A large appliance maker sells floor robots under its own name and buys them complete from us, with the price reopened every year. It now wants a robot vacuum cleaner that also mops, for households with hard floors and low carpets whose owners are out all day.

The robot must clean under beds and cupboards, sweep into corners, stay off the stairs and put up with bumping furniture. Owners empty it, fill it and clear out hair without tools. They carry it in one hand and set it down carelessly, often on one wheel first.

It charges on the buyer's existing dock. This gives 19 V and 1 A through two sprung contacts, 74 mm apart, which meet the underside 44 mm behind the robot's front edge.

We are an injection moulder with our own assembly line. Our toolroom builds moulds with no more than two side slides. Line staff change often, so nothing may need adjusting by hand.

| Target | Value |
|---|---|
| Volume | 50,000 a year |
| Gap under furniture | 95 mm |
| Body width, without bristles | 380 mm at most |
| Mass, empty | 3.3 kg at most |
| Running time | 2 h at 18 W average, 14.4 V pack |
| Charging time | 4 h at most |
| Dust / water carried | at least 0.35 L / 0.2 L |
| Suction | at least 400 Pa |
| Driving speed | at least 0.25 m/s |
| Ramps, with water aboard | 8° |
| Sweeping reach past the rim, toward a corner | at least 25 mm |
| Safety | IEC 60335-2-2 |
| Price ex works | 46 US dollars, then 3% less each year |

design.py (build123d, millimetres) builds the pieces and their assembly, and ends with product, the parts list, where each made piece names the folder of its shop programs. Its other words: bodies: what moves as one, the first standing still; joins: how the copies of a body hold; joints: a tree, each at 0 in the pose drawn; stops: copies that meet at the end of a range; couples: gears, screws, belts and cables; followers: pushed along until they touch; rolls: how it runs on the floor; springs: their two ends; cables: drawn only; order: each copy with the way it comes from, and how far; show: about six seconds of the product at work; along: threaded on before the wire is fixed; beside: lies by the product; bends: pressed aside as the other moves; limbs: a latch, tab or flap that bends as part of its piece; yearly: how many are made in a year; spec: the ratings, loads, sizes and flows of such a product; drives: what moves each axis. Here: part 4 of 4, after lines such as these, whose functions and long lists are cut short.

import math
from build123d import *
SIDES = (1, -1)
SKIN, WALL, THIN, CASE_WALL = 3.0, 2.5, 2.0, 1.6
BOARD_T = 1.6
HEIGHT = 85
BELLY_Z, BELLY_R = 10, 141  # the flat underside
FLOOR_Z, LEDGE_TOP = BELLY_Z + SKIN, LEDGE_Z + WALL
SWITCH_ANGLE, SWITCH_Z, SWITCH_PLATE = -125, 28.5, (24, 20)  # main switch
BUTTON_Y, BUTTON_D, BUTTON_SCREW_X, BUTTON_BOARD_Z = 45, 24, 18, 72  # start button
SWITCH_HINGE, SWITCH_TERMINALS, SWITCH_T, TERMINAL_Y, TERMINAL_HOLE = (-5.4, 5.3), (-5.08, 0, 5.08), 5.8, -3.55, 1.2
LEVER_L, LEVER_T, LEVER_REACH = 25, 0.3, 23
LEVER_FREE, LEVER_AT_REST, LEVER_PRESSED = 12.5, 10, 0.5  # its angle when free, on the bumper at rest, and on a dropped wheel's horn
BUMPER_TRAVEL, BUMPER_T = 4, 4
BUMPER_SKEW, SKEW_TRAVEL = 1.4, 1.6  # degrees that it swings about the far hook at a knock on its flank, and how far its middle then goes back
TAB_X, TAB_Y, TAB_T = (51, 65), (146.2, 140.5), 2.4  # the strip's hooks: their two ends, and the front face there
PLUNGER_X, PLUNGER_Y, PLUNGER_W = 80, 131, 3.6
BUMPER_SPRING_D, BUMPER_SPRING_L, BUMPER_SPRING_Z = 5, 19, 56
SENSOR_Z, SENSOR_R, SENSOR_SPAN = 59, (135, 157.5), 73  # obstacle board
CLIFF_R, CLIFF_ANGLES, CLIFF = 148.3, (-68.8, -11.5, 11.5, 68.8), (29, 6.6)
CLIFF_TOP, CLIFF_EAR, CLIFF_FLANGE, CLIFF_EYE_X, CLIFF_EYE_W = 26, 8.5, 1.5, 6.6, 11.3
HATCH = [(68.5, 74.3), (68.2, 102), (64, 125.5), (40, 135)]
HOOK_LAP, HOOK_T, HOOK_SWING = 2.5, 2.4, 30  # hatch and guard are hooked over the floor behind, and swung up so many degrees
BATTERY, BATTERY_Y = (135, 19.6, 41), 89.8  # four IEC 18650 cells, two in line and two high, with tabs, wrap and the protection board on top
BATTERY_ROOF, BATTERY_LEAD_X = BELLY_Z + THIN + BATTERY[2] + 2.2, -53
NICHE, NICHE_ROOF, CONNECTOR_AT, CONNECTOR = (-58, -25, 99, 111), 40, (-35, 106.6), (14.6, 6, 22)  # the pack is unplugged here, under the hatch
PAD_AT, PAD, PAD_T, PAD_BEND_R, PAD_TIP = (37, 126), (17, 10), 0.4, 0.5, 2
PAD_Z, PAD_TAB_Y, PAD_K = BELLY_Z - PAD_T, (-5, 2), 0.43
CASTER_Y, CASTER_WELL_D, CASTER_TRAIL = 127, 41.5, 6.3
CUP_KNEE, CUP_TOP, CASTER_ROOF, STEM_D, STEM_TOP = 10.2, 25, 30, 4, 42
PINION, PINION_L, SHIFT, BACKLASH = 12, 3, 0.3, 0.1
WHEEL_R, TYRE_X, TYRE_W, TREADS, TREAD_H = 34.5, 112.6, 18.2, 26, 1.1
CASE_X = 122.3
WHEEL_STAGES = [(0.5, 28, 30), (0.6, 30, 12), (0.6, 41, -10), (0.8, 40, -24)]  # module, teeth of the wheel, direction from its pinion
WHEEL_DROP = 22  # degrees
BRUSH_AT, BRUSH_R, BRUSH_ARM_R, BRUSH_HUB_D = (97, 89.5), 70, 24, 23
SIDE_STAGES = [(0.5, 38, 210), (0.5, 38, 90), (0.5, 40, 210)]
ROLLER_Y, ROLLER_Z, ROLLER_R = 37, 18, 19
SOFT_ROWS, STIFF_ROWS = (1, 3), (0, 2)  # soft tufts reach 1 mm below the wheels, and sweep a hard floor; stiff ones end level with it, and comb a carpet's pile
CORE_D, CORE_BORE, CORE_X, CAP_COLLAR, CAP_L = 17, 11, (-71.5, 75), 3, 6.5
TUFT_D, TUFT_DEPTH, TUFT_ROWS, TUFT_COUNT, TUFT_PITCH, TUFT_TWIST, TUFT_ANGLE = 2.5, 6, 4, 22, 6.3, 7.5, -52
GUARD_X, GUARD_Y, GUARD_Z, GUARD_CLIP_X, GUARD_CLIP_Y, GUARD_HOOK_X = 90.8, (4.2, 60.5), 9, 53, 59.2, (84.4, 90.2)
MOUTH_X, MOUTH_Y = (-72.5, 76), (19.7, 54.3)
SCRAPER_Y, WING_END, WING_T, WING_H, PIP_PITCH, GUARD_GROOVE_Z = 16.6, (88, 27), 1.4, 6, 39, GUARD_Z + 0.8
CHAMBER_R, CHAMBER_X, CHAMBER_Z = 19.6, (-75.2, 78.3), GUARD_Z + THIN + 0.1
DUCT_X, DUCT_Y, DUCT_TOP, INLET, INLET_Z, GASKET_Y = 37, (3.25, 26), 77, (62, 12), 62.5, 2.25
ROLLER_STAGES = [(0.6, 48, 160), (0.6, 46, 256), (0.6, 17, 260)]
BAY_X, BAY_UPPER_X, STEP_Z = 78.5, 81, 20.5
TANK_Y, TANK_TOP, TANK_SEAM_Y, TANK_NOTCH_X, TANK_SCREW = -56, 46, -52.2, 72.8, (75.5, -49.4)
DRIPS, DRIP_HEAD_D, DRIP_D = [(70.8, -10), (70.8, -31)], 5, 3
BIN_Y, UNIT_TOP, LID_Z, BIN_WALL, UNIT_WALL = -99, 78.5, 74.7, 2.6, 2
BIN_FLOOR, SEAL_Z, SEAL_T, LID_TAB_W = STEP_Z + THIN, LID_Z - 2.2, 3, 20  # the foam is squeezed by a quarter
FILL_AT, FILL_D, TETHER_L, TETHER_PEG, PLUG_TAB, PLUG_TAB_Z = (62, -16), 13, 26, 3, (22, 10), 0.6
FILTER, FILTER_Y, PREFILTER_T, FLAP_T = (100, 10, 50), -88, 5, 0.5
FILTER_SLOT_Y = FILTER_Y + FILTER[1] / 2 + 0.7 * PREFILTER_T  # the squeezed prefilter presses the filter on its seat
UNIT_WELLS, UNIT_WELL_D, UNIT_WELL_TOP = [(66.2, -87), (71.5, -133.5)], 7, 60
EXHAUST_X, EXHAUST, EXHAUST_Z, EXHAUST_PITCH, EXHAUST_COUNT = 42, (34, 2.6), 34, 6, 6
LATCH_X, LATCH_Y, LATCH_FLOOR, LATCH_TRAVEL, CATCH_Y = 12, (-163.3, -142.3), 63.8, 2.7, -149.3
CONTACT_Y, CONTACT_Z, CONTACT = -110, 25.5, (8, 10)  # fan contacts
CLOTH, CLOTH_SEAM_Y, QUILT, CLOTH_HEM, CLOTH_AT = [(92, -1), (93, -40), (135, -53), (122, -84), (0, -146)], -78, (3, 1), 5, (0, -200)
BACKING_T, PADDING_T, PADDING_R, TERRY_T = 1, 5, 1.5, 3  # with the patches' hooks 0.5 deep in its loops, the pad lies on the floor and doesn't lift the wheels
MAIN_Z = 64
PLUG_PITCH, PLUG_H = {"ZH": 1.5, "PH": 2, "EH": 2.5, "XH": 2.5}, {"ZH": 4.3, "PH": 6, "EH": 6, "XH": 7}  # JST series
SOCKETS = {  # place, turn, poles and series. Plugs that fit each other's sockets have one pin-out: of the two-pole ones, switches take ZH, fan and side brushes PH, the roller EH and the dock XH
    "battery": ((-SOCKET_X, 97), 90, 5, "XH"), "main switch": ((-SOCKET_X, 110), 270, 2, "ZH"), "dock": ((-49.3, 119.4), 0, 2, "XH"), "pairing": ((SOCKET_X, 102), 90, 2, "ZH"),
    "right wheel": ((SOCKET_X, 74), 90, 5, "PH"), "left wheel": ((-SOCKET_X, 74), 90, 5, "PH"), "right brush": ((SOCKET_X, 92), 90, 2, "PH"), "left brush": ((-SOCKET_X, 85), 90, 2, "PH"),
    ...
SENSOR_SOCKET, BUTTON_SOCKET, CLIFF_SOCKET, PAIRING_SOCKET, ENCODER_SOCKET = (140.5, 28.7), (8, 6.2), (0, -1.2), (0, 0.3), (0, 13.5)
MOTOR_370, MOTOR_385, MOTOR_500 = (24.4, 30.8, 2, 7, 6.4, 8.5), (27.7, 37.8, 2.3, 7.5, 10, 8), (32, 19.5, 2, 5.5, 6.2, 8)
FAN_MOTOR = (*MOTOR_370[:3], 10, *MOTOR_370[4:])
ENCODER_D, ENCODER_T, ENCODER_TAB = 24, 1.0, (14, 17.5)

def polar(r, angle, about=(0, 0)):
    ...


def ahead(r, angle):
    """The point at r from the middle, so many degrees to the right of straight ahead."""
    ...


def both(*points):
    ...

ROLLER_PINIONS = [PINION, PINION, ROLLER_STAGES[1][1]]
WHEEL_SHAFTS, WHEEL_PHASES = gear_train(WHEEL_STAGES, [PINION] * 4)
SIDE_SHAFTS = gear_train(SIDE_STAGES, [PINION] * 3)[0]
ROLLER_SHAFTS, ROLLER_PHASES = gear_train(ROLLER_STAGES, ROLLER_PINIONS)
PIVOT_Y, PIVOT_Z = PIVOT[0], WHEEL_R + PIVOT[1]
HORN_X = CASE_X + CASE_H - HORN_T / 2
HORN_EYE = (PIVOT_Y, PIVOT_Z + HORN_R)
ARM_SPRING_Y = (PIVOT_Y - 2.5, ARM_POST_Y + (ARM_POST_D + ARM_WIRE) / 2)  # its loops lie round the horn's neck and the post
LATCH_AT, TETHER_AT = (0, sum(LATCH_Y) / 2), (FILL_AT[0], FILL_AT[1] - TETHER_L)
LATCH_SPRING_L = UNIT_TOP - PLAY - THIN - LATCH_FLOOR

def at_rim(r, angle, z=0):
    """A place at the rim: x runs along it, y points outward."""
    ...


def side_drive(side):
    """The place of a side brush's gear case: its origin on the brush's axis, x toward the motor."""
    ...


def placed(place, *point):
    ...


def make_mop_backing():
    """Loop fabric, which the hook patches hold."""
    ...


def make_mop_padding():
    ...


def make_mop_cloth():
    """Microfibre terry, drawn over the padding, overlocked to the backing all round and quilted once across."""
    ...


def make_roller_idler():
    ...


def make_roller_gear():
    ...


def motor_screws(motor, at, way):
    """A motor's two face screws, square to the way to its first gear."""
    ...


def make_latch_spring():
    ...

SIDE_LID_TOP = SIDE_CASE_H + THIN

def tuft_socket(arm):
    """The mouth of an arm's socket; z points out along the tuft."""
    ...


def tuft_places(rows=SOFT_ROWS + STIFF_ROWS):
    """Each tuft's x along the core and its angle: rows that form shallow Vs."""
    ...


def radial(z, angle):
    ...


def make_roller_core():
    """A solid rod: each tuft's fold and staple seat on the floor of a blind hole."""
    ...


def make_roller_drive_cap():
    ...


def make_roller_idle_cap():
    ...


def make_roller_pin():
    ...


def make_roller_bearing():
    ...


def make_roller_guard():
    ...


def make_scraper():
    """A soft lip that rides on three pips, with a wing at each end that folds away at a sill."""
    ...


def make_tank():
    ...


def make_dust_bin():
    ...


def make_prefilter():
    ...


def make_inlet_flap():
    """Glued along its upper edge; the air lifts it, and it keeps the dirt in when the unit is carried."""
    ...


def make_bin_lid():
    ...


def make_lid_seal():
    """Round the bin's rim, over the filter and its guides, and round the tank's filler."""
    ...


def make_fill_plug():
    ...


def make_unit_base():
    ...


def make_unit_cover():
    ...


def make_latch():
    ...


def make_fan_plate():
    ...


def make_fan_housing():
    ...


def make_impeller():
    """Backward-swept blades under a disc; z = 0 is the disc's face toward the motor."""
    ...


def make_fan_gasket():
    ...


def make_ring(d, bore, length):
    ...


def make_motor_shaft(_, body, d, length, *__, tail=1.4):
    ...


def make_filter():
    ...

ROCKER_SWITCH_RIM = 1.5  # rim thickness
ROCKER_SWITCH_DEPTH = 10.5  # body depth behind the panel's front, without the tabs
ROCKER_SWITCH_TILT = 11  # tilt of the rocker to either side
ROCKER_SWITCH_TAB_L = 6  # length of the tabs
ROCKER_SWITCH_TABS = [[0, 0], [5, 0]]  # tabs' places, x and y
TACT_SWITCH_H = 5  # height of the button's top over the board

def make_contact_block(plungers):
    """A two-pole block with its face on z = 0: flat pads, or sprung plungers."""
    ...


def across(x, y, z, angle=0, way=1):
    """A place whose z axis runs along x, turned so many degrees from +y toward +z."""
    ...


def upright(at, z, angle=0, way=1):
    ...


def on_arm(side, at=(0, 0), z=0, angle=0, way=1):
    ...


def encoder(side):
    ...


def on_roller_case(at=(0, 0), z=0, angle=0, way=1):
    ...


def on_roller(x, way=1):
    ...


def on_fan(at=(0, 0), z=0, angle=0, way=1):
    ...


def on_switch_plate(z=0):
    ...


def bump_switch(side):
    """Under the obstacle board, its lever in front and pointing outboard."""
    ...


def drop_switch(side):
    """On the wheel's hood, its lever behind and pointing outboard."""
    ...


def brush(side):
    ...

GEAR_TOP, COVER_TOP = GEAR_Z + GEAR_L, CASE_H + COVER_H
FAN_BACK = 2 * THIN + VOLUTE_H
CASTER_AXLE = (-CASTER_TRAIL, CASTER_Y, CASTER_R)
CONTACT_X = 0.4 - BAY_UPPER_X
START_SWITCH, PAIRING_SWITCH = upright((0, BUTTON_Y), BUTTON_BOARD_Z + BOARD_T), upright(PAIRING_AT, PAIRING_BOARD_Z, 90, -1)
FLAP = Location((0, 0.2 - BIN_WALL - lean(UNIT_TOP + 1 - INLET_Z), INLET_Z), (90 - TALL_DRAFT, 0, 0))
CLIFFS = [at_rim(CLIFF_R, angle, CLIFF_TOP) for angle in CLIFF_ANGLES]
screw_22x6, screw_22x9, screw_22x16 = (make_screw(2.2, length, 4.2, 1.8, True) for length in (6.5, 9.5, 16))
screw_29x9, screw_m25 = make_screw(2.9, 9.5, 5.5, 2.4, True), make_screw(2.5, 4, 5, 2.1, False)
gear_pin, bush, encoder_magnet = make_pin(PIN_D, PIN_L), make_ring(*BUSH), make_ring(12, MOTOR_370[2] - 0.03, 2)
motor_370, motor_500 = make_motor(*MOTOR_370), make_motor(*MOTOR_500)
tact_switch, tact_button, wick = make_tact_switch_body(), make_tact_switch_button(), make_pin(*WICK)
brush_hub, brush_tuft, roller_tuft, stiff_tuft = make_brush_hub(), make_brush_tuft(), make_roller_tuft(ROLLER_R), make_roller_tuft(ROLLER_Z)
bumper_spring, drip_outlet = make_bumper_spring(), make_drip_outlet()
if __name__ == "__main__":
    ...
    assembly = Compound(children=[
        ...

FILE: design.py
        on_roller_case(ROLLER_SHAFTS[2], GEAR_TOP, ROLLER_PHASES[2], -1) * make_roller_idler(),  # Roller idler-1
        on_roller_case(z=GEAR_TOP, way=-1) * make_roller_gear(),  # Roller gear-1
        *[on_roller_case(at) * gear_pin for at in ROLLER_SHAFTS[1:3]],  # Roller gear pin
        on_roller(CORE_X[0]) * make_roller_core(),  # Roller core-1
        *[on_roller(CORE_X[0]) * radial(*at) * roller_tuft for at in tuft_places(SOFT_ROWS)],  # Roller tuft
        *[on_roller(CORE_X[0]) * radial(*at) * stiff_tuft for at in tuft_places(STIFF_ROWS)],  # Stiff roller tuft
        on_roller(CORE_X[0] - CAP_COLLAR) * make_roller_drive_cap(),  # Roller drive cap-1
        on_roller(CORE_X[1] + CAP_COLLAR, -1) * make_roller_idle_cap(),  # Roller idle cap-1
        on_roller(CORE_X[1] + CAP_COLLAR + 1 - CAP_L) * make_roller_pin(),  # Roller pin-1
        on_roller(CHAMBER_X[1]) * make_roller_bearing(),  # Roller bearing-1
        Location() * make_roller_guard(),  # Roller guard-1

        Location((0, SCRAPER_Y, GUARD_Z)) * make_scraper(),  # Scraper-1

        Location() * make_unit_base(),  # Unit base-1
        Location() * make_unit_cover(),  # Unit cover-1
        *[upright(at, z, 0, -1) * screw_29x9 for well, z in zip(UNIT_WELLS, (STEP_Z - THIN, UNIT_WELL_TOP)) for at in both(well)],  # Unit screw
        Location() * make_tank(),  # Tank-1
        upright(TANK_SCREW, BELLY_Z + 3, 0, -1) * screw_22x6,  # Tank screw-1
        *[Location((*at, BELLY_Z)) * drip_outlet for at in both(*DRIPS)],  # Drip outlet
        *[Location((*at, BELLY_Z - 1.2)) * wick for at in both(*DRIPS)],  # Wick
        Location() * make_dust_bin(),  # Dust bin-1
        FLAP * make_inlet_flap(),  # Inlet flap-1
        Location() * make_bin_lid(),  # Bin lid-1
        Location((0, 0, LID_Z - SEAL_T)) * make_lid_seal(),  # Lid seal-1
        Location((*FILL_AT, LID_Z + THIN)) * make_fill_plug(),  # Fill plug-1
        Location((0, FILTER_Y, BIN_FLOOR)) * make_filter(),  # Filter-1
        Location((0, FILTER_SLOT_Y, BIN_FLOOR), (90, 0, 0)) * make_prefilter(),  # Prefilter-1
        on_fan() * make_fan_plate(),  # Fan plate-1
        on_fan(way=-1) * make_fan_gasket(),  # Fan gasket-1
        on_fan() * make_fan_housing(),  # Fan housing-1
        on_fan(z=FAN_BACK, angle=90, way=-1) * motor_370,  # Fan motor-1
        on_fan(z=FAN_BACK, way=-1) * make_motor_shaft(*FAN_MOTOR),  # Fan motor shaft-1
        *[on_fan(at, FAN_BACK - THIN + 0.5, 0, -1) * screw_m25 for at in motor_screws(MOTOR_370, (0, 0), 0)],  # Fan motor screw
        on_fan(z=FAN_BACK - THIN - 2.6) * make_impeller(),  # Impeller-1
        across(CONTACT_X, CONTACT_Y, CONTACT_Z, 0, -1) * make_contact_block(False),  # Contact pads-1
        Location() * make_latch(),  # Latch-1
        Location((*LATCH_AT, LATCH_FLOOR)) * make_latch_spring(),  # Latch spring-1
        Location((*LATCH_AT, LATCH_FLOOR - THIN - 0.5)) * make_ring(6, 2.7, 0.5),  # Latch washer-1
        upright(LATCH_AT, LATCH_FLOOR - THIN - 0.5, 0, -1) * screw_22x6,  # Latch screw-1
        Location((*CLOTH_AT, 0)) * make_mop_backing(),  # Mop backing-1
        Location((*CLOTH_AT, BACKING_T)) * make_mop_padding(),  # Mop padding-1
        Location((*CLOTH_AT, BACKING_T)) * make_mop_cloth(),  # Mop cloth-1
    ])


# The product's lists

BLACK, WHITE, GREY, SMOKE = "#161616 plastic", "#f4f4f2 plastic", "#9a9da1 plastic", "#1d1e20 plastic"
MADE = {
    ("ABS", BLACK): ["Chassis", "Bumper strip", "Battery hatch", "Roller guard", "Roller housing", "Duct ramp", "Roller core", "Roller drive cap", "Roller idle cap", "Right wheel hood", "Left wheel hood",
                     "Wheel hub", "Caster roller", "Fan plate", "Fan housing"],
    ("ABS", WHITE): ["Top shell", "Bumper", "Unit base", "Unit cover", "Start button", "Switch plate"],
    ("ABS", GREY): ["Latch"],
    ("PC", GREY): ["Top panel"],
    ("PC", SMOKE): ["Tank", "Dust bin", "Bin lid"],
    ("PC", "#201a22 plastic"): ["Bumper window"],
    ("PC", "clear"): ["Cliff lens"],
    ("PA6-GF30", "#242424 plastic"): ["Right wheel case", "Left wheel case", "Right wheel cover", "Left wheel cover"],
    ("PA6", "#e6dfc8 plastic"): ["First gear", "Third gear", "Roller step gear", "Roller gear", "Brush gear"],
    ("PA6", "#55575a plastic"): ["Brush hub"],
    ("acetal (POM)", WHITE): ["Motor pinion", "Second gear", "Axle gear", "Brush step gear", "Roller pinion", "Roller idler"],
    ("acetal (POM)", BLACK): ["Caster cup", "Roller bearing", "Roller case", "Roller case cover", "Brush case", "Brush case lid", "Impeller"],
    ("TPE", "#262626 rubber"): ["Tyre"],
    ("rubber NBR", "black rubber"): ["Scraper", "Inlet flap"],
    ("silicone", "white rubber"): ["Drip outlet", "Fill plug"],
    ("foam", "black foam"): ["Duct gasket", "Fan gasket", "Battery cushion", "Prefilter", "Lid seal", "Mop padding"],
    ("fabric", "black fabric"): ["Hook patch"],
    ("fabric", "#b4b4b4 fabric"): ["Mop cloth", "Mop backing"],
    ("brass C260", "nickel"): ["Charging pad"],
    ("cold-heading steel C10C", "zinc steel"): ["Axle", "Caster stem", "Roller pin"],
    ("spring steel", "steel"): ["Arm spring", "Bumper spring", "Latch spring"],
    ("FR4", "green plastic"): ["Main board", "Button board", "Pairing board", "Encoder board"],
    ("FR4", BLACK): ["Obstacle board"],
    ("FR4", WHITE): ["Cliff board"],
}
STANDARD = {
    "TAPPING 2.2x6.5": ["Button board screw", "Pairing board screw", "Strip screw", "Housing screw", "Tank screw", "Latch screw", "Main board screw", "Brush lid screw"],
    "TAPPING 2.2x9.5": ["Obstacle board screw", "Cliff screw", "Wheel cover screw", "Roller cover screw"],
    "TAPPING 2.2x16": ["Roller case screw", "Brush case screw"],
    "TAPPING 2.9x9.5": ["Shell screw", "Hood screw", "Unit screw"],
    "ISO7045 M2.5x4": ["Wheel motor screw", "Brush motor screw", "Roller motor screw", "Fan motor screw"],  # bought with a locking patch
    "ISO2338 2x12": ["Wheel gear pin", "Roller gear pin"],
    "ISO2338 2x14": ["Brush gear pin"],
    "ISO2338 3x30": ["Caster pin"],
    "ISO7089 M2.5": ["Latch washer"],
    "DIN6799 3.2": ["Caster clip"],
}


def bought(name, material, finish, grams):
    return {"bought": name, "material": material, "finish": finish, "grams": grams}


def motor(name, kind, sizes, grams):
    sold_as = f"{kind}, knurled shaft {sizes[2]} x {sizes[3]}, 2 x M2.5 at {2 * sizes[5]:g}, with suppressor capacitor"
    threads = [{"male": False, "d": 2.5, "pitch": 0.45, "from": [*at, 0], "to": [*at, -3]} for at in both((sizes[5], 0))]
    return {name: {**bought(sold_as, "steel", "zinc steel", grams), "threads": threads}, name + " shaft": bought(sold_as, "steel", "steel", round(0.0065 * sizes[2] ** 2 * (sizes[1] + sizes[3]), 1))}


def key(name):
    sold_as = "tactile switch 6 x 6 x 5, surface mount, 1.6 N"
    return {name: bought(sold_as, "pa6", "black plastic", 0.25), name + " button": bought(sold_as, "pom", "grey plastic", 0.034)}


def switch(name, terminals):
    sold_as = f"subminiature microswitch 13 x 6, leaf lever {LEVER_L} mm, {terminals} terminals, 3 A"
    return {name: bought(sold_as, "pbt", "black plastic", 0.5), name + " lever": bought(sold_as, "stainless steel 301", "stainless steel", 0.1)}


PIECES = {
    **{name: {"folder": name.lower().replace(" ", "_"), "material": material, "finish": finish} for (material, finish), names in MADE.items() for name in names},
    **{name: {"bought": size, **({"finish": "blackened steel"} if name in ("Strip screw", "Shell screw", "Wheel cover screw") else {})} for size, names in STANDARD.items() for name in names},
    **motor("Wheel motor", "brushed DC motor 370, 12 V, 6200 rpm, 5 mN m, stall 1.3 A, rear shaft", MOTOR_370, 51),
    **motor("Brush motor", "flat brushed DC motor 500, 12 V, 5600 rpm, 1.3 mN m, stall 0.35 A", MOTOR_500, 45),
    **motor("Roller motor", "brushed DC motor 385, 12 V, 8200 rpm, 8 mN m, stall 3.2 A", MOTOR_385, 75),
    **motor("Fan motor", "brushed DC motor 370, 14.4 V, 16000 rpm, 5 mN m, 0.7 A", FAN_MOTOR, 52),
    **switch("Right bump switch", "right-angle board"), **switch("Left bump switch", "left-angle board"), **switch("Drop switch", "solder"),
    "Main switch": bought("rectangular rocker switch 15 x 10.5, cut-out 13.5 x 8.5, 1-pole, 3 A", "pa66", "black plastic", 1.4),
    "Main switch rocker": bought("rectangular rocker switch 15 x 10.5, cut-out 13.5 x 8.5, 1-pole, 3 A", "pa66", "black plastic", 0.5),
    **key("Start switch"), **key("Pairing switch"),
    "Battery": bought("lithium-ion battery pack 4S1P 18650, 14.4 V 2500 mAh, with protection board, fuse and thermistor", "lithium-ion cells in PVC", "blue plastic", 200),
    "Battery connector": bought("keyed wire-to-wire connector, 5 poles, 2.5 pitch, 3 A a pole, panel mount", "pa66", "white plastic", 1.8),
    "Encoder magnet": bought("multipole ring magnet 12 x 2 x 2, bonded ferrite", "ferrite", "dark grey plastic", 0.8),
    "Axle bush": bought("sintered bronze bush 4 x 8 x 4", "sintered bronze", "bronze", 1),
    "Wick": bought("polyester felt wick 1.6 x 6", "felt", "white felt", 0.01),
    "Filter": bought("pleated HEPA filter cartridge 100 x 50 x 10", "paper", "white paper", 14),
    "Brush tuft": {**bought("tuft of nylon bristles 0.2 x 52", "nylon bristle", "#8a8c8f plastic", 0.3), "flexible": True},
    "Roller tuft": bought("tuft of nylon bristles 0.15 x 16.5", "nylon bristle", "#77797c plastic", 0.04),
    "Stiff roller tuft": bought("tuft of nylon bristles 0.2 x 15.5", "nylon bristle", "#3c3d3f plastic", 0.04),
    "Sprung contacts": bought("spring-loaded pin connector, 2 poles, 2 A, ball tips for side wiping, stroke 1.5", "pa66", "black plastic", 0.8),
    "Contact pads": bought("spring-loaded pin connector, 2 poles, 2 A, pad block", "pa66", "black plastic", 0.7),
}
PIECES["Charging pad"]["set"] = True


def copies(name, count, group=1):
    """The copies of a piece in one of its groups of count, such as those of the right or the left side."""
    return [f"{name}-{(group - 1) * count + k + 1}" for k in range(count)]


def hinge(name, on, at, axis, **more):
    return {"name": name, "type": "hinge", "on": on, "moves": name, "at": list(at), "axis": list(axis), **more}


def put(what, way=None, travel=30, **more):
    return {"put": what if isinstance(what, list) else [what], **({"from": list(way), "travel": travel} if way else {}), **more}


def group(name, *steps):
    return {"group": name, "steps": list(steps)}


def hooked_in(what, y, z):
    """Hooked over the floor by its rear edge, and swung up until its clips catch."""
    return {"put": [what], "turn": {"at": [0, y, z], "axis": LEFT, "angle": HOOK_SWING}, "path": [[0, 1, -0.6], [0, 0, -30]]}


def geared(output, gears, stages, pinions):
    """The couples from an output back to its motor; output and gears are (joint, copy), the gears from the motor on."""
    shafts = [*gears, output]
    return [{"follows": shafts[k][0], "drive": shafts[k + 1][0], "ratio": -stages[k][1] / pinions[k], "between": [shafts[k][1], shafts[k + 1][1]]} for k in reversed(range(len(stages)))]


UP, DOWN, FRONT, REAR, RIGHT, LEFT = (0, 0, 1), (0, 0, -1), (0, 1, 0), (0, -1, 0), (1, 0, 0), (-1, 0, 0)
TUFTS = copies("Roller tuft", len(SOFT_ROWS) * TUFT_COUNT) + copies("Stiff roller tuft", len(STIFF_ROWS) * TUFT_COUNT)
BODIES = {
    "frame": ["Chassis-1"],
    "bumper": ["Bumper-1", "Bumper window-1", "Bumper strip-1", *copies("Strip screw", 8)],
    "caster": ["Caster cup-1", "Caster stem-1", "Caster clip-1", "Caster pin-1"],
    "caster roller": ["Caster roller-1"],
    "roller": ["Roller core-1", "Roller drive cap-1", "Roller idle cap-1", "Roller pin-1", "Roller gear-1", *TUFTS],
    "roller idler": ["Roller idler-1"],
    "roller step gear": ["Roller step gear-1"],
    "roller rotor": ["Roller motor shaft-1", "Roller pinion-1"],
    "rear unit": ["Unit base-1", "Unit cover-1", *copies("Unit screw", 4), "Tank-1", "Tank screw-1", *copies("Drip outlet", 4), *copies("Wick", 4), *copies("Hook patch", 2, 2), "Dust bin-1", "Inlet flap-1", "Bin lid-1", "Lid seal-1", "Fill plug-1",
                  "Filter-1", "Prefilter-1", "Fan plate-1", "Fan gasket-1", "Fan housing-1", "Fan motor-1", *copies("Fan motor screw", 2), "Contact pads-1", "Latch spring-1"],
    "fan": ["Fan motor shaft-1", "Impeller-1"],
    "latch": ["Latch-1", "Latch washer-1", "Latch screw-1"],
    "main switch": ["Main switch rocker-1"],
    "start button": ["Start button-1", "Start switch button-1"],
    "pairing button": ["Pairing switch button-1"],
}
ROLLER_GEARS = [("roller rotor", "Roller pinion-1"), ("roller step gear", "Roller step gear-1"), ("roller idler", "Roller idler-1")]
JOINTS = [
    # The bumper floats. A knock from ahead sends it straight back; one on a flank swings it about the far hook, and works that side's switch alone.
    # Either switch trips after 2 mm at its pusher, and the stops land at 3 to 4.
    {"name": "bumper", "type": "turn-slide", "on": "frame", "moves": "bumper", "at": [0, sum(TAB_Y) / 2, LEDGE_TOP], "axis": REAR, "about": UP,
     "range": {"slide": [0, BUMPER_TRAVEL], "turn": [-BUMPER_SKEW, BUMPER_SKEW]}, "after": {"bumper.slide": SKEW_TRAVEL}},
    hinge("caster", "frame", (0, CASTER_Y, STEM_TOP - 5), UP),
    hinge("caster roller", "caster", CASTER_AXLE, FRONT),
    hinge("roller", "frame", (0, ROLLER_Y, ROLLER_Z), LEFT),
    *[hinge(name, "frame", placed(on_roller_case(at), 0, 0, 4), LEFT) for (name, _), at in zip(ROLLER_GEARS, ROLLER_SHAFTS)],
    {"name": "rear unit", "type": "slide", "on": "frame", "moves": "rear unit", "at": [0, TANK_Y, STEP_Z], "axis": REAR, "range": [0, 175], "comes_out": True, "after": {"latch": LATCH_TRAVEL},
     "holds_by": ["Latch-1", "Top shell-1"]},
    {"name": "latch", "type": "slide", "on": "rear unit", "moves": "latch", "at": [*LATCH_AT, LATCH_FLOOR + 8], "axis": DOWN, "range": [0, LATCH_TRAVEL]},
    hinge("fan", "rear unit", placed(on_fan(), 0, 0, FAN_BACK), FRONT),
    hinge("main switch", "frame", placed(on_switch_plate(1.8), 0, 0, ROCKER_SWITCH_RIM / 2), UP, range=[0, 2 * ROCKER_SWITCH_TILT], holds_by=["Main switch rocker-1", "Main switch-1"]),
    *[{"name": name, "type": "slide", "on": "frame", "moves": name, "at": placed(place, 0, 0, TACT_SWITCH_H), "axis": way, "range": [0, 0.25]}
      for name, place, way in (("start button", START_SWITCH, DOWN), ("pairing button", PAIRING_SWITCH, UP))],
]
COUPLES = geared(("roller", "Roller gear-1"), ROLLER_GEARS, ROLLER_STAGES, ROLLER_PINIONS)
DRIVES = [
    {"joint": "roller", "by": ["Roller motor-1", "Roller motor shaft-1"], "rated": 0.036, "peak": 0.07, "speed": 7500, "brake": False},
    {"joint": "fan", "by": ["Fan motor-1", "Fan motor shaft-1"], "rated": 0.005, "peak": 0.025, "speed": 84000, "brake": False},
]
STOPS = [
    {"joint": "bumper.slide", "at": 0, "between": ["Bumper strip-1", "Chassis-1"]},
    {"joint": "bumper.slide", "at": BUMPER_TRAVEL, "between": ["Bumper-1", "Chassis-1"]},
    {"joint": "latch", "at": 0, "between": ["Latch washer-1", "Unit cover-1"]},
    {"joint": "latch", "at": LATCH_TRAVEL, "between": ["Latch-1", "Unit cover-1"]},
]
SPRINGS = [{"copy": "Latch spring-1", "from": ["rear unit", [*LATCH_AT, LATCH_FLOOR]], "to": ["latch", [*LATCH_AT, LATCH_FLOOR + LATCH_SPRING_L]]}]
FOLLOWERS, BENDS = [], []
JOINS = [
    ["Top panel-1", "Top shell-1", "glue"], ["Start switch-1", "Button board-1", "solder"], ["Start button-1", "Start switch button-1", "press"],
    ["Pairing switch-1", "Pairing board-1", "solder"], ["Main switch-1", "Switch plate-1", "snap"],
    ["Battery cushion-1", "Chassis-1", "glue"], ["Battery hatch-1", "Chassis-1", "snap"], ["Battery connector-1", "Chassis-1", "snap"], ["Bumper window-1", "Bumper-1", "weld"],
    ["Caster stem-1", "Caster cup-1", "press"], ["Caster pin-1", "Caster cup-1", "snap"],
    ["Roller pinion-1", "Roller motor shaft-1", "press"], ["Roller drive cap-1", "Roller core-1", "glue"], ["Roller idle cap-1", "Roller core-1", "glue"], ["Roller pin-1", "Roller idle cap-1", "press"],
    *[[pin, "Roller case-1", "press"] for pin in copies("Roller gear pin", 2)],  # every gear pin is only pushed in, and then shut in at both ends
    *[[tuft, "Roller core-1", "press"] for tuft in TUFTS],  # each is folded over a wire staple that bites into its hole
    ["Roller guard-1", "Chassis-1", "snap"], ["Scraper-1", "Roller guard-1", "glue"], ["Duct gasket-1", "Roller housing-1", "glue"], ["Duct ramp-1", "Roller housing-1", "glue"],
    ["Tank-1", "Dust bin-1", "weld"], ["Inlet flap-1", "Dust bin-1", "glue"], ["Bin lid-1", "Dust bin-1", "snap"], ["Fill plug-1", "Dust bin-1", "press"], *[[outlet, "Tank-1", "press"] for outlet in copies("Drip outlet", 4)],
    *[[wick, outlet, "press"] for wick, outlet in zip(copies("Wick", 4), copies("Drip outlet", 4))], ["Lid seal-1", "Bin lid-1", "glue"],
    ["Fan plate-1", "Fan housing-1", "weld"], ["Fan gasket-1", "Fan plate-1", "glue"], ["Impeller-1", "Fan motor shaft-1", "press"],
    ["Mop cloth-1", "Mop backing-1", "sew"], ["Mop padding-1", "Mop backing-1", "sew"],
]
WHEEL_MODULES, SIDE_DRIVES, WHEEL_FITTING, BRUSH_FITTING = [], [], [], []
for n, (side, hand) in enumerate(zip(SIDES, ("right", "left")), 1):
    out, inward, x = (side, 0, 0), (-side, 0, 0), side * HORN_X
    case, cover, hood = (f"{hand.title()} wheel {part}-1" for part in ("case", "cover", "hood"))
    bump, bump_lever = f"{hand.title()} bump switch-1", f"{hand.title()} bump switch lever-1"
    arm, wheel, sweep = f"{hand} arm", f"{hand} wheel", f"{hand} brush"
    wheel_gears = [(f"{hand} wheel rotor", f"Motor pinion-{n}"), *[(f"{hand} {gear.lower()}", f"{gear}-{n}") for gear in ("First gear", "Second gear", "Third gear")]]
    brush_gears = [(f"{hand} brush rotor", f"Motor pinion-{n + 2}"), *zip((f"{hand} upper brush gear", f"{hand} lower brush gear"), copies("Brush step gear", 2, n))]
    bushes, wheel_pins, brush_pins, tufts = copies("Axle bush", 2, n), copies("Wheel gear pin", 3, n), copies("Brush gear pin", 2, n), copies("Brush tuft", 3, n)
    BODIES |= {
        arm: [case, cover, f"Wheel motor-{n}", f"Encoder board-{n}", *copies("Wheel cover screw", 4, n), *copies("Wheel motor screw", 2, n), *wheel_pins, *bushes],
        wheel: [f"Axle-{n}", f"Axle gear-{n}", f"Wheel hub-{n}", f"Tyre-{n}"],
        sweep: [f"Brush gear-{n}", f"Brush hub-{n}", *tufts],
        **{name: [gear] for name, gear in wheel_gears + brush_gears},
        f"{hand} drop switch": [f"Drop switch lever-{n}"], f"{hand} bump switch": [bump_lever],
    }
    BODIES[wheel_gears[0][0]] += [f"Wheel motor shaft-{n}", f"Encoder magnet-{n}"]
    BODIES[brush_gears[0][0]] += [f"Brush motor shaft-{n}"]
    JOINTS += [
        hinge(arm, "frame", (side * CASE_X, PIVOT_Y, PIVOT_Z), LEFT, range=[0, WHEEL_DROP], holds_by="load", lifted=True),
        hinge(wheel, arm, (side * CASE_X, 0, WHEEL_R), LEFT),
        *[hinge(name, arm, placed(on_arm(side, at), 0, 0, 4), LEFT) for (name, _), at in zip(wheel_gears, WHEEL_SHAFTS)],
        hinge(sweep, "frame", placed(side_drive(side), 0, 0, 0), (0, 0, side)),
        *[hinge(name, "frame", placed(side_drive(side), *at, 8), (0, 0, side)) for (name, _), at in zip(brush_gears, SIDE_SHAFTS)],
        hinge(f"{hand} drop switch", "frame", placed(drop_switch(side), *SWITCH_HINGE, SWITCH_T / 2), (0, 0, side), range=[0, LEVER_FREE]),  # the leaf's spring is part of the swing
        hinge(f"{hand} bump switch", "frame", placed(bump_switch(side), *SWITCH_HINGE, SWITCH_T / 2), (0, 0, -side), range=[LEVER_AT_REST - LEVER_FREE, LEVER_AT_REST]),
    ]
    COUPLES += geared((wheel, f"Axle gear-{n}"), wheel_gears, WHEEL_STAGES, [PINION] * 4) + geared((sweep, f"Brush gear-{n}"), brush_gears, SIDE_STAGES, [PINION] * 3)
    DRIVES += [
        {"joint": wheel, "by": [f"Wheel motor-{n}", f"Wheel motor shaft-{n}"], "rated": 0.24, "peak": 0.5, "speed": 480, "brake": False},
        {"joint": sweep, "by": [f"Brush motor-{n}", f"Brush motor shaft-{n}"], "rated": 0.033, "peak": 0.14, "speed": 860, "brake": False},
    ]
    STOPS += [{"joint": arm, "at": at, "between": [case, hood]} for at in (0, WHEEL_DROP)]
    SPRINGS += [
        {"copy": f"Arm spring-{n}", "from": [arm, [x, ARM_SPRING_Y[0], HORN_EYE[1]]], "to": ["frame", [x, ARM_SPRING_Y[1], HORN_EYE[1]]]},
        {"copy": f"Bumper spring-{n}", "from": ["frame", [side * PLUNGER_X, PLUNGER_Y - BUMPER_SPRING_L, BUMPER_SPRING_Z]], "to": ["bumper", [side * PLUNGER_X, PLUNGER_Y, BUMPER_SPRING_Z]]},
    ]
    FOLLOWERS += [{"joint": f"{hand} drop switch", "between": [f"Drop switch lever-{n}", case], "toward": -1},
                  {"joint": f"{hand} bump switch", "between": [bump_lever, "Bumper-1"], "toward": -1}]
    BENDS += [[tuft, other] for tuft in tufts for other, (x, _) in zip(TUFTS, tuft_places()) if side * (x + CORE_X[0]) > BRUSH_AT[0] - BRUSH_R]
    BENDS += [[tuft, "Scraper-1"] for tuft in tufts]
    JOINS += [
        *[[part, case, "press"] for part in bushes + wheel_pins], *[[part, f"Axle-{n}", "press"] for part in (f"Axle gear-{n}", f"Wheel hub-{n}")],
        [f"Tyre-{n}", f"Wheel hub-{n}", "press"],  # stretched on, over the rim's keys
        *[[part, f"Wheel motor shaft-{n}", "press"] for part in (f"Motor pinion-{n}", f"Encoder magnet-{n}")], [f"Encoder board-{n}", f"Wheel motor-{n}", "solder"],
        [bump, "Obstacle board-1", "solder"], [f"Charging pad-{n}", "Chassis-1", "stake"],
        [f"Hook patch-{n}", "Chassis-1", "glue"], [f"Hook patch-{n + 2}", "Tank-1", "glue"],
        *[[pin, f"Brush case-{n}", "press"] for pin in brush_pins], [f"Motor pinion-{n + 2}", f"Brush motor shaft-{n}", "press"],
        [f"Brush hub-{n}", f"Brush gear-{n}", "snap"], *[[tuft, f"Brush hub-{n}", "glue"] for tuft in tufts],
    ]
    WHEEL_MODULES += [group(
        f"{hand} wheel module", put(case), put(bushes[0], inward), put([bushes[1], *wheel_pins], out), put([f"Wheel motor-{n}", f"Wheel motor shaft-{n}"], inward, 40),
        put(copies("Wheel motor screw", 2, n), out), put(f"Motor pinion-{n}", out), put(f"Encoder board-{n}", inward), put(f"Encoder magnet-{n}", inward),
        put([f"First gear-{n}", f"Third gear-{n}"], out), put(f"Second gear-{n}", out), put(f"Axle-{n}", out, 40), put(f"Axle gear-{n}", out),
        put(cover, out), put(copies("Wheel cover screw", 4, n), out), put(f"Wheel hub-{n}", inward, 40), put(f"Tyre-{n}", inward, 40))]
    WHEEL_FITTING += [put(f"@{hand} wheel module", UP, 90), put(hood, UP, 60), put(copies("Hood screw", 3, n), UP, 50),
                      put([f"Drop switch-{n}", f"Drop switch lever-{n}"], UP), put(f"Arm spring-{n}", UP)]
    SIDE_DRIVES += [
        group(f"{hand} brush motor", put(f"Brush case lid-{n}"), put([f"Brush motor-{n}", f"Brush motor shaft-{n}"], UP), put(copies("Brush motor screw", 2, n), DOWN), put(f"Motor pinion-{n + 2}", DOWN)),
        group(f"{hand} brush drive", put(f"Brush case-{n}"), put([f"Brush gear-{n}", *brush_pins], UP, 40), put(brush_gears[2][1], UP), put(brush_gears[1][1], UP),
              put(f"@{hand} brush motor", UP), put(copies("Brush lid screw", 2, n), UP)),
        put(f"@{hand} brush drive", UP, 80), put(copies("Brush case screw", 2, n), UP, 70)]
    BRUSH_FITTING += [
        group(sweep, put(f"Brush hub-{n}"), *[put(tuft, Plane(brush(side) * tuft_socket(k)).z_dir, 12) for k, tuft in enumerate(tufts)]),
        put(f"@{sweep}", DOWN)]

ORDER = [
    put("Chassis-1"), put(copies("Charging pad", 2), DOWN), put(copies("Cliff lens", 4), UP, 70), put(copies("Cliff board", 4), UP, 60), put(copies("Cliff screw", 4), UP, 70),
    group("pairing board", put("Pairing board-1"), put(["Pairing switch-1", "Pairing switch button-1"], DOWN)), put("@pairing board", UP, 70), put("Pairing board screw-1", UP, 70),
    put("Sprung contacts-1", UP, 65),
    group("caster wheel", put("Caster roller-1"), put("Caster pin-1", FRONT)),
    group("caster", put("Caster cup-1"), put("Caster stem-1", DOWN, 45), put("@caster wheel", DOWN)),
    put("@caster", DOWN, 45), put("Caster clip-1", LEFT, 8),
    *SIDE_DRIVES,
    group("roller", put("Roller core-1"), put("Roller drive cap-1", LEFT), put("Roller idle cap-1", RIGHT), put("Roller pin-1", RIGHT),
          *[put(TUFTS[k:k + 2], (0, *polar(1, tuft_places()[k][1])), 9) for k in range(0, len(TUFTS), 2)], put("Roller bearing-1", RIGHT)),
    group("roller drive", put("Roller case-1"), put(copies("Roller gear pin", 2), LEFT), put(["Roller motor-1", "Roller motor shaft-1"], RIGHT), put(copies("Roller motor screw", 2), LEFT),
          put("Roller pinion-1", LEFT), put("Roller step gear-1", LEFT), put("Roller idler-1", LEFT), put("Roller gear-1", LEFT), put("Roller case cover-1", LEFT), put("Roller cover screw-1", LEFT)),
    group("roller unit", put("Roller housing-1"), put("Duct ramp-1", DOWN, 50), put("@roller drive", LEFT, 50), put(copies("Roller case screw", 2), LEFT), put("Duct gasket-1", REAR)),
    put("@roller unit", UP, 90), put(copies("Housing screw", 4), UP, 80),
    *WHEEL_MODULES, *WHEEL_FITTING,
    group("main switch", put("Switch plate-1"), put(["Main switch-1", "Main switch rocker-1"], (*ahead(1, SWITCH_ANGLE), 0))), put("@main switch", UP, 70),
    put(copies("Bumper spring", 2), UP),
    group("obstacle board", put("Obstacle board-1"), *[put([f"{hand} bump switch-1", f"{hand} bump switch lever-1"], DOWN) for hand in ("Right", "Left")]),
    put("@obstacle board", UP), put(copies("Obstacle board screw", 3), UP), put("Main board-1", UP), put(copies("Main board screw", 4), UP),
    group("fan", put("Fan housing-1"), put(["Fan motor-1", "Fan motor shaft-1"], REAR), put(copies("Fan motor screw", 2), FRONT), put("Impeller-1", FRONT), put("Fan plate-1", FRONT), put("Fan gasket-1", FRONT)),
    group("bin lid", put("Bin lid-1"), put("Lid seal-1", DOWN)),
    group("bin and tank", put("Tank-1"), put(copies("Drip outlet", 4), DOWN), put(copies("Wick", 4), DOWN), put("Dust bin-1", UP), {"put": ["Inlet flap-1"], "path": [[0, -5, 0], [0, 0, 35]]},
          put("Filter-1", UP, 65), put("Prefilter-1", UP, 65),
          {"put": ["@bin lid"], "turn": {"at": [0, BIN_Y + 1.4, LID_Z + THIN], "axis": RIGHT, "angle": 15}, "path": [[0, 3, 0.8], [0, 0, 30]]}, put("Fill plug-1", UP)),
    group("unit cover", put("Unit cover-1"), put("Latch spring-1", UP), put("Latch-1", UP), put("Latch washer-1", DOWN), put("Latch screw-1", DOWN)),
    group("rear unit", put("Unit base-1"), put("@bin and tank", UP), put("@fan", UP, 65), put("Contact pads-1", UP), put("@unit cover", UP, 70),
          put([*copies("Unit screw", 4), "Tank screw-1"], DOWN, 70)),
    put("@rear unit", REAR, 180),
    group("button board", put("Button board-1"), put(["Start switch-1", "Start switch button-1"], UP), put("Start button-1", UP)),
    group("top", put("Top shell-1"), put("Top panel-1", UP), put("@button board", DOWN), put(copies("Button board screw", 2), DOWN)),
    put("@top", UP, 80), put(copies("Shell screw", 10), DOWN, 80),
    group("bumper", put("Bumper-1"), put("Bumper window-1", UP)), put("@bumper", FRONT, 170), put("Bumper strip-1", DOWN), put(copies("Strip screw", 8), DOWN),
    put(["Battery cushion-1", "Battery connector-1"], DOWN, 55), put("Battery-1", DOWN, 55),
    hooked_in("Battery hatch-1", HATCH[0][1], BELLY_Z),
    {"put": ["@roller"], "turn": {"at": [CORE_X[0] + 2.2, ROLLER_Y, ROLLER_Z], "axis": FRONT, "angle": 6.2}, "path": [[8, 0, -0.9], [0, 0, -40]]},
    group("guard", put("Roller guard-1"), put("Scraper-1", DOWN)), hooked_in("@guard", GUARD_Y[0], GUARD_Z),
    *BRUSH_FITTING,
    put(copies("Hook patch", 4), DOWN),
    group("mop", put("Mop backing-1"), put("Mop padding-1", UP), put("Mop cloth-1", UP)), put("@mop", UP),
]


# Wiring

WIRE, POWER_WIRE, WIRE_BEND = 1.0, 1.4, 3.4  # AWG 26; AWG 22; bend radius in diameters
LOOP_Z, POWER_LOOP_Z, POWER_LOOP_X = 75.2, 77.5, -69.5
LANE_X, LANE_PITCH, LANE_Z = 94.8, 1.1, 56  # between the bay and the wheels' hoods
COLOURS = ("red", "black", "yellow", "white", "blue", "green", "orange", "grey", "brown")


def lead(colour, *corners, d=WIRE, body="frame", end=None):
    """A wire from terminal to terminal, rounded at its corners; its last bend may ride on another body."""
    points = [Vector(corner) for corner in corners]
    ways = [(b - a).normalized() for a, b in zip(points, points[1:])]
    marks = [(points[0], ways[0])]
    for corner, before, after in zip(points[1:], ways, ways[1:]):
        cut = WIRE_BEND * d * math.tan(math.radians(before.get_angle(after) / 2))
        marks += [(corner - before * cut, before), (corner + after * cut, after)]
    marks.append((points[-1], ways[-1]))
    return {"d": d, "finish": f"{colour} rubber",
            "through": [[end if end and k >= len(marks) - 3 else body, [round(v, 2) for v in at], [round(v, 3) for v in way]] for k, (at, way) in enumerate(marks)]}


def plug(name, pole, loop=LOOP_Z):
    """A pole of one of the main board's plugs, and the corner above it."""
    at, turn, poles, series = SOCKETS[name]
    x, y = polar((pole - (poles - 1) / 2) * PLUG_PITCH[series], turn, at)
    return [(x, y, MAIN_Z + BOARD_T + PLUG_H[series]), (x, y, loop)]


def from_above(end, z):
    return [(end[0], end[1], z), end]


def tabs(place, sizes):
    return [placed(place, side * sizes[5], 0, -sizes[1] - 1.4) for side in SIDES]


def wheel_leads(side, name):
    """To the plug on the encoder board, with a bow for the arm's swing; and to the drop switch, which has a plug of its own."""
    for k, colour in enumerate(("red", "blue", "orange", "black", "yellow")):
        start, lane = plug(f"{name} wheel", k), side * (LANE_X + k * LANE_PITCH)
        mouth = [placed(encoder(side), 1.5 * (2 - k), ENCODER_TAB[1] + gap, ENCODER_T + 1.9) for gap in (8, 0)]
        yield lead(colour, *start, (lane, start[0][1], LOOP_Z), (lane, 56, LOOP_Z), (lane, 26, LANE_Z), (lane, -12, LANE_Z), (lane, -23, LANE_Z + 10), *mouth, end=f"{name} arm")
    for k, colour in enumerate(("white", "black")):
        start, end = plug(f"{name} drop", 1 - k), placed(drop_switch(side), SWITCH_TERMINALS[k], -5, SWITCH_T / 2)
        yield lead(colour, *start, (start[0][0], 56, LOOP_Z), (end[0], 36, LOOP_Z), *((end[0], end[1] + 4, z) for z in (LOOP_Z, end[2])), end)


def brush_leads(side, name):
    ends = tabs(side_drive(side) * upright(SIDE_SHAFTS[0], SIDE_LID_TOP, SIDE_STAGES[0][2] + 90, -1), MOTOR_500)
    for k, end in enumerate(sorted(ends, key=lambda at: abs(at[0]))):
        start = plug(f"{name} brush", k)
        y = start[0][1]
        yield lead(COLOURS[k], *start, (side * 80, y, LOOP_Z), (side * 80, y, end[2]), (side * 100, y, end[2]), end)

def sensor_leads():
    """The cores to the cliff boards, the obstacle board and the button board."""
    for n, (place, angle) in enumerate(zip(CLIFFS, CLIFF_ANGLES), 1):
        side, way = math.copysign(1, angle), [(31, 130), (70, 106), (92, 100), (122, 90), (131, 77)] if abs(angle) > 45 else [(26, 131)]
        for k in range(3):
            aside, end = LANE_PITCH * (k - 1), placed(place, 1.5 * (k - 1), CLIFF_SOCKET[1], CLIFF_FLANGE + BOARD_T + PLUG_H["ZH"])
            yield lead(COLOURS[k], *plug(f"cliff {n}", k), (side * way[0][0] + aside, way[0][1], LOOP_Z), *((side * x + aside, y, 46 + aside) for x, y in way), *from_above(end, 46 + aside))
    for k in range(12):
        end = placed(at_rim(*SENSOR_SOCKET), 2 * (k - 5.5), 0, SENSOR_Z + BOARD_T + PLUG_H["PH"])
        yield lead(COLOURS[k % len(COLOURS)], *plug("obstacle", k, POWER_LOOP_Z), *from_above(end, POWER_LOOP_Z))
    for k in range(4):
        start, low = plug("button", k), 50 - LANE_PITCH * k  # a loop, so that the top shell can be lifted
        end = (BUTTON_SOCKET[0] - 2 * (k - 1.5), BUTTON_Y + BUTTON_SOCKET[1], BUTTON_BOARD_Z - PLUG_H["PH"] + 0.3)
        yield lead(COLOURS[k], *start, *((start[0][0], end[1], z) for z in (LOOP_Z, low)), *from_above(end, low))


def battery_leads():
    """From the main board to the socket in the niche, and from its plug to the pack; two cores share each pole."""
    for k, colour in enumerate(("black", "black", "white", "red", "red")):
        start, pole, y, under = plug("battery", k, POWER_LOOP_Z), CONNECTOR_AT[0] + 2.5 * (k - 2), CONNECTOR_AT[1], MAIN_Z - 4
        yield lead(colour, *start, *((POWER_LOOP_X, start[0][1], z) for z in (POWER_LOOP_Z, under)), *from_above((pole, y, NICHE_ROOF + CONNECTOR[2] - 15), under), d=POWER_WIRE)
        x, low = BATTERY_LEAD_X + 1.6 * (2 - k), 20 - 1.5 * k
        yield lead(colour, (pole, y, NICHE_ROOF - 15), (pole, y, low), (x, y, low), (x, y, 32), (x, BATTERY_Y + BATTERY[1] / 2, 32), d=POWER_WIRE)


def paired_leads(k):
    """One wire each of the main switch, the fan, the roller, the dock and the pairing key."""
    start, z, lane = plug("main switch", 1 - k, POWER_LOOP_Z), 66 - 1.6 * k, -97
    tab, behind = (placed(on_switch_plate(1.8), *ROCKER_SWITCH_TABS[k], -ROCKER_SWITCH_DEPTH - ROCKER_SWITCH_TAB_L - gap) for gap in (0, 8))
    yield lead(("white", "black")[k], *start, (POWER_LOOP_X, start[0][1], POWER_LOOP_Z), (POWER_LOOP_X, start[0][1], z), (-92.5, 95, z), (-92.5, 16, z), (lane, 2, z), (lane, -76, z),
               (*behind[:2], 48), behind, tab)
    start, z, pin_z = plug("fan", k), 62 - 1.2 * k, CONTACT_Z + 2.2 * SIDES[k]
    x, y = 2 * k - 50, 57 - LANE_PITCH * k
    yield lead(COLOURS[k], *start, (start[0][0], y, LOOP_Z), (x, y, LOOP_Z), (x, 10, z), (lane, 10, z), (lane, CONTACT_Y - 2 * k, z), (lane, CONTACT_Y, pin_z), (CONTACT_X - 7.7, CONTACT_Y, pin_z))
    tab = tabs(on_fan(z=FAN_BACK, angle=90, way=-1), MOTOR_370)[k]
    yield lead(COLOURS[k], (CONTACT_X + 7, CONTACT_Y, pin_z), (-60, CONTACT_Y, pin_z), (-30, *tab[1:]), (-1, *tab[1:]), body="rear unit")
    start, tab = plug("roller", k), tabs(on_roller_case(ROLLER_SHAFTS[0], 0, ROLLER_STAGES[0][2] + 90), MOTOR_385)[k]
    yield lead(COLOURS[k], *start, (start[0][0], 54, LOOP_Z), (-28, 54, tab[2] + 8), (-28, *tab[1:]), (tab[0] + 1.1, *tab[1:]))
    drop, leg = (-67.5 + 1.5 * k, 112.5 + 2 * k), (-SIDES[k] * PAD_AT[0], PAD_AT[1], PAD_Z + PAD_T)
    yield lead(COLOURS[k], *plug("dock", k), (*drop, LOOP_Z), (*drop, 36), *[(-40, 116, 36), (leg[0], 116, 36)] * k, *from_above(leg, 30))
    start, leg = plug("pairing", k), placed(PAIRING_SWITCH, SIDES[k] * 0.75, PAIRING_SOCKET[1], -BOARD_T - PLUG_H["ZH"])
    yield lead(("black", "white")[k], *start, (72, start[0][1], LOOP_Z), (72, start[0][1], 44), (84, 54 + 2 * k, 34), *from_above(leg, 30))


CABLES = [
    *battery_leads(), *paired_leads(0), *paired_leads(1), *sensor_leads(),
    *(wire for side, name in zip(SIDES, ("right", "left")) for wire in (*wheel_leads(side, name), *brush_leads(side, name))),
]

def cleaning(seconds, ahead_mm, turns, **more):
    """The brushes, the roller and the fan run, and the air lifts the flap, while the robot drives."""
    return {"move": {"roll": ahead_mm, "right brush": 540 * turns, "left brush": 540 * turns, "roller": 1080 * turns, "fan": 2880 * turns, "flap": 50, **more}, "seconds": seconds, "steady": True}


product = {
    "name": "Robot vacuum cleaner with mop",
    "yearly": 50000,
    "pieces": PIECES, "bodies": BODIES, "joins": JOINS, "joints": JOINTS, "stops": STOPS, "couples": COUPLES, "followers": FOLLOWERS,
    "limbs": [{"name": "flap", "of": "Inlet flap-1", "box": [[-INLET[0], -INLET[1], -1], [INLET[0], INLET[1] / 2, 2]], "at": placed(FLAP, 0, INLET[1] / 2, FLAP_T), "axis": LEFT, "range": [0, 60]}],
    "springs": SPRINGS, "bends": BENDS, "drives": DRIVES, "order": ORDER,
    # Rails: DOCK, 19 V 1 A from the charging pads to the MAX1873, which charges at 0.9 A up to 16.8 V by itself, through the fuse;
    #   VM, 14.4 V 4.3 A at most from the battery (2 x 2 x AWG 22, and its thermistor) through the 5 A fuse and a 12 A MOSFET, whose gate the
    #   main switch works (2 x AWG 26), and which cuts every drive; +3V3, 1 A from the AP63203, fed from VM or from DOCK, so that a flat pack charges.
    # Wheel motors: a DRV8870 each, limited to 0.7 A, with their Hall encoders on 5 x AWG 26; the drop switches on 2 x AWG 26.
    # Roller: a DRV8870, limited to 1.2 A; the controller stops it after 2 s above 0.8 A. Fan (0.7 A) and side brushes (0.35 A stalled): an AO3400A each,
    #   with a freewheel diode and a shunt, stopped after 2 s above 0.9 and 0.2 A. The fan (4.7 A stalled) is run up over 1 s, and cut within 0.1 s above 2 A.
    #   All on 2 x AWG 26; the fan's pair crosses the sprung contacts.
    # Inputs of the STM32: four cliff sensors (3 cores each), the obstacle board with its infrared pairs, bump switches and four receivers (12 cores),
    #   the start key and its lamp (4 cores), and the pairing key (2 x AWG 26). No drive has a brake. The wheels speed up at 1 m/s2 at most.
    # The 12 V motors are pulsed down from VM. Motors, switches, contacts and pads come to the line with their leads soldered on, and boards have sockets,
    #   so that each module unplugs alone. Each lead ends in a crimped plug, which is left undrawn
    "cables": CABLES,
    "rolls": {"along": FRONT, "wheels": [["right wheel", "Tyre-1"], ["left wheel", "Tyre-2"]]},
    "beside": ["Mop backing-1", "Mop padding-1", "Mop cloth-1"],  # as for dry cleaning; for mopping it hangs on the four hook patches, under the wicks
    "show": [cleaning(0.8, 40, 0.6, caster=90), cleaning(2.2, 330, 2.6, **{"caster roller": 1500}), cleaning(0.4, 334, 3, **{"bumper.slide": BUMPER_TRAVEL}),
             cleaning(0.8, 300, 3.6, caster=270, **{"bumper.slide": 0}), cleaning(1.8, 60, 5.2, **{"caster roller": 2750})],
    "spec": {"size": [None, None, HEIGHT], "volts": 14.4, "watts": 18, "run_hours": 2,
             "grams": 2950,
             "flows": [{"of": "air", "in": [0, MOUTH_Y[0] + 2, GUARD_Z + 1], "out": [EXHAUST_X, -162, EXHAUST_Z + 2 * EXHAUST_PITCH], "open": {"flap": 60}, "bore": 2},
                       {"of": "water", "in": [*FILL_AT, TANK_TOP + 10], "out": [*DRIPS[0], BELLY_Z - 0.5], "bore": 1}]},
}
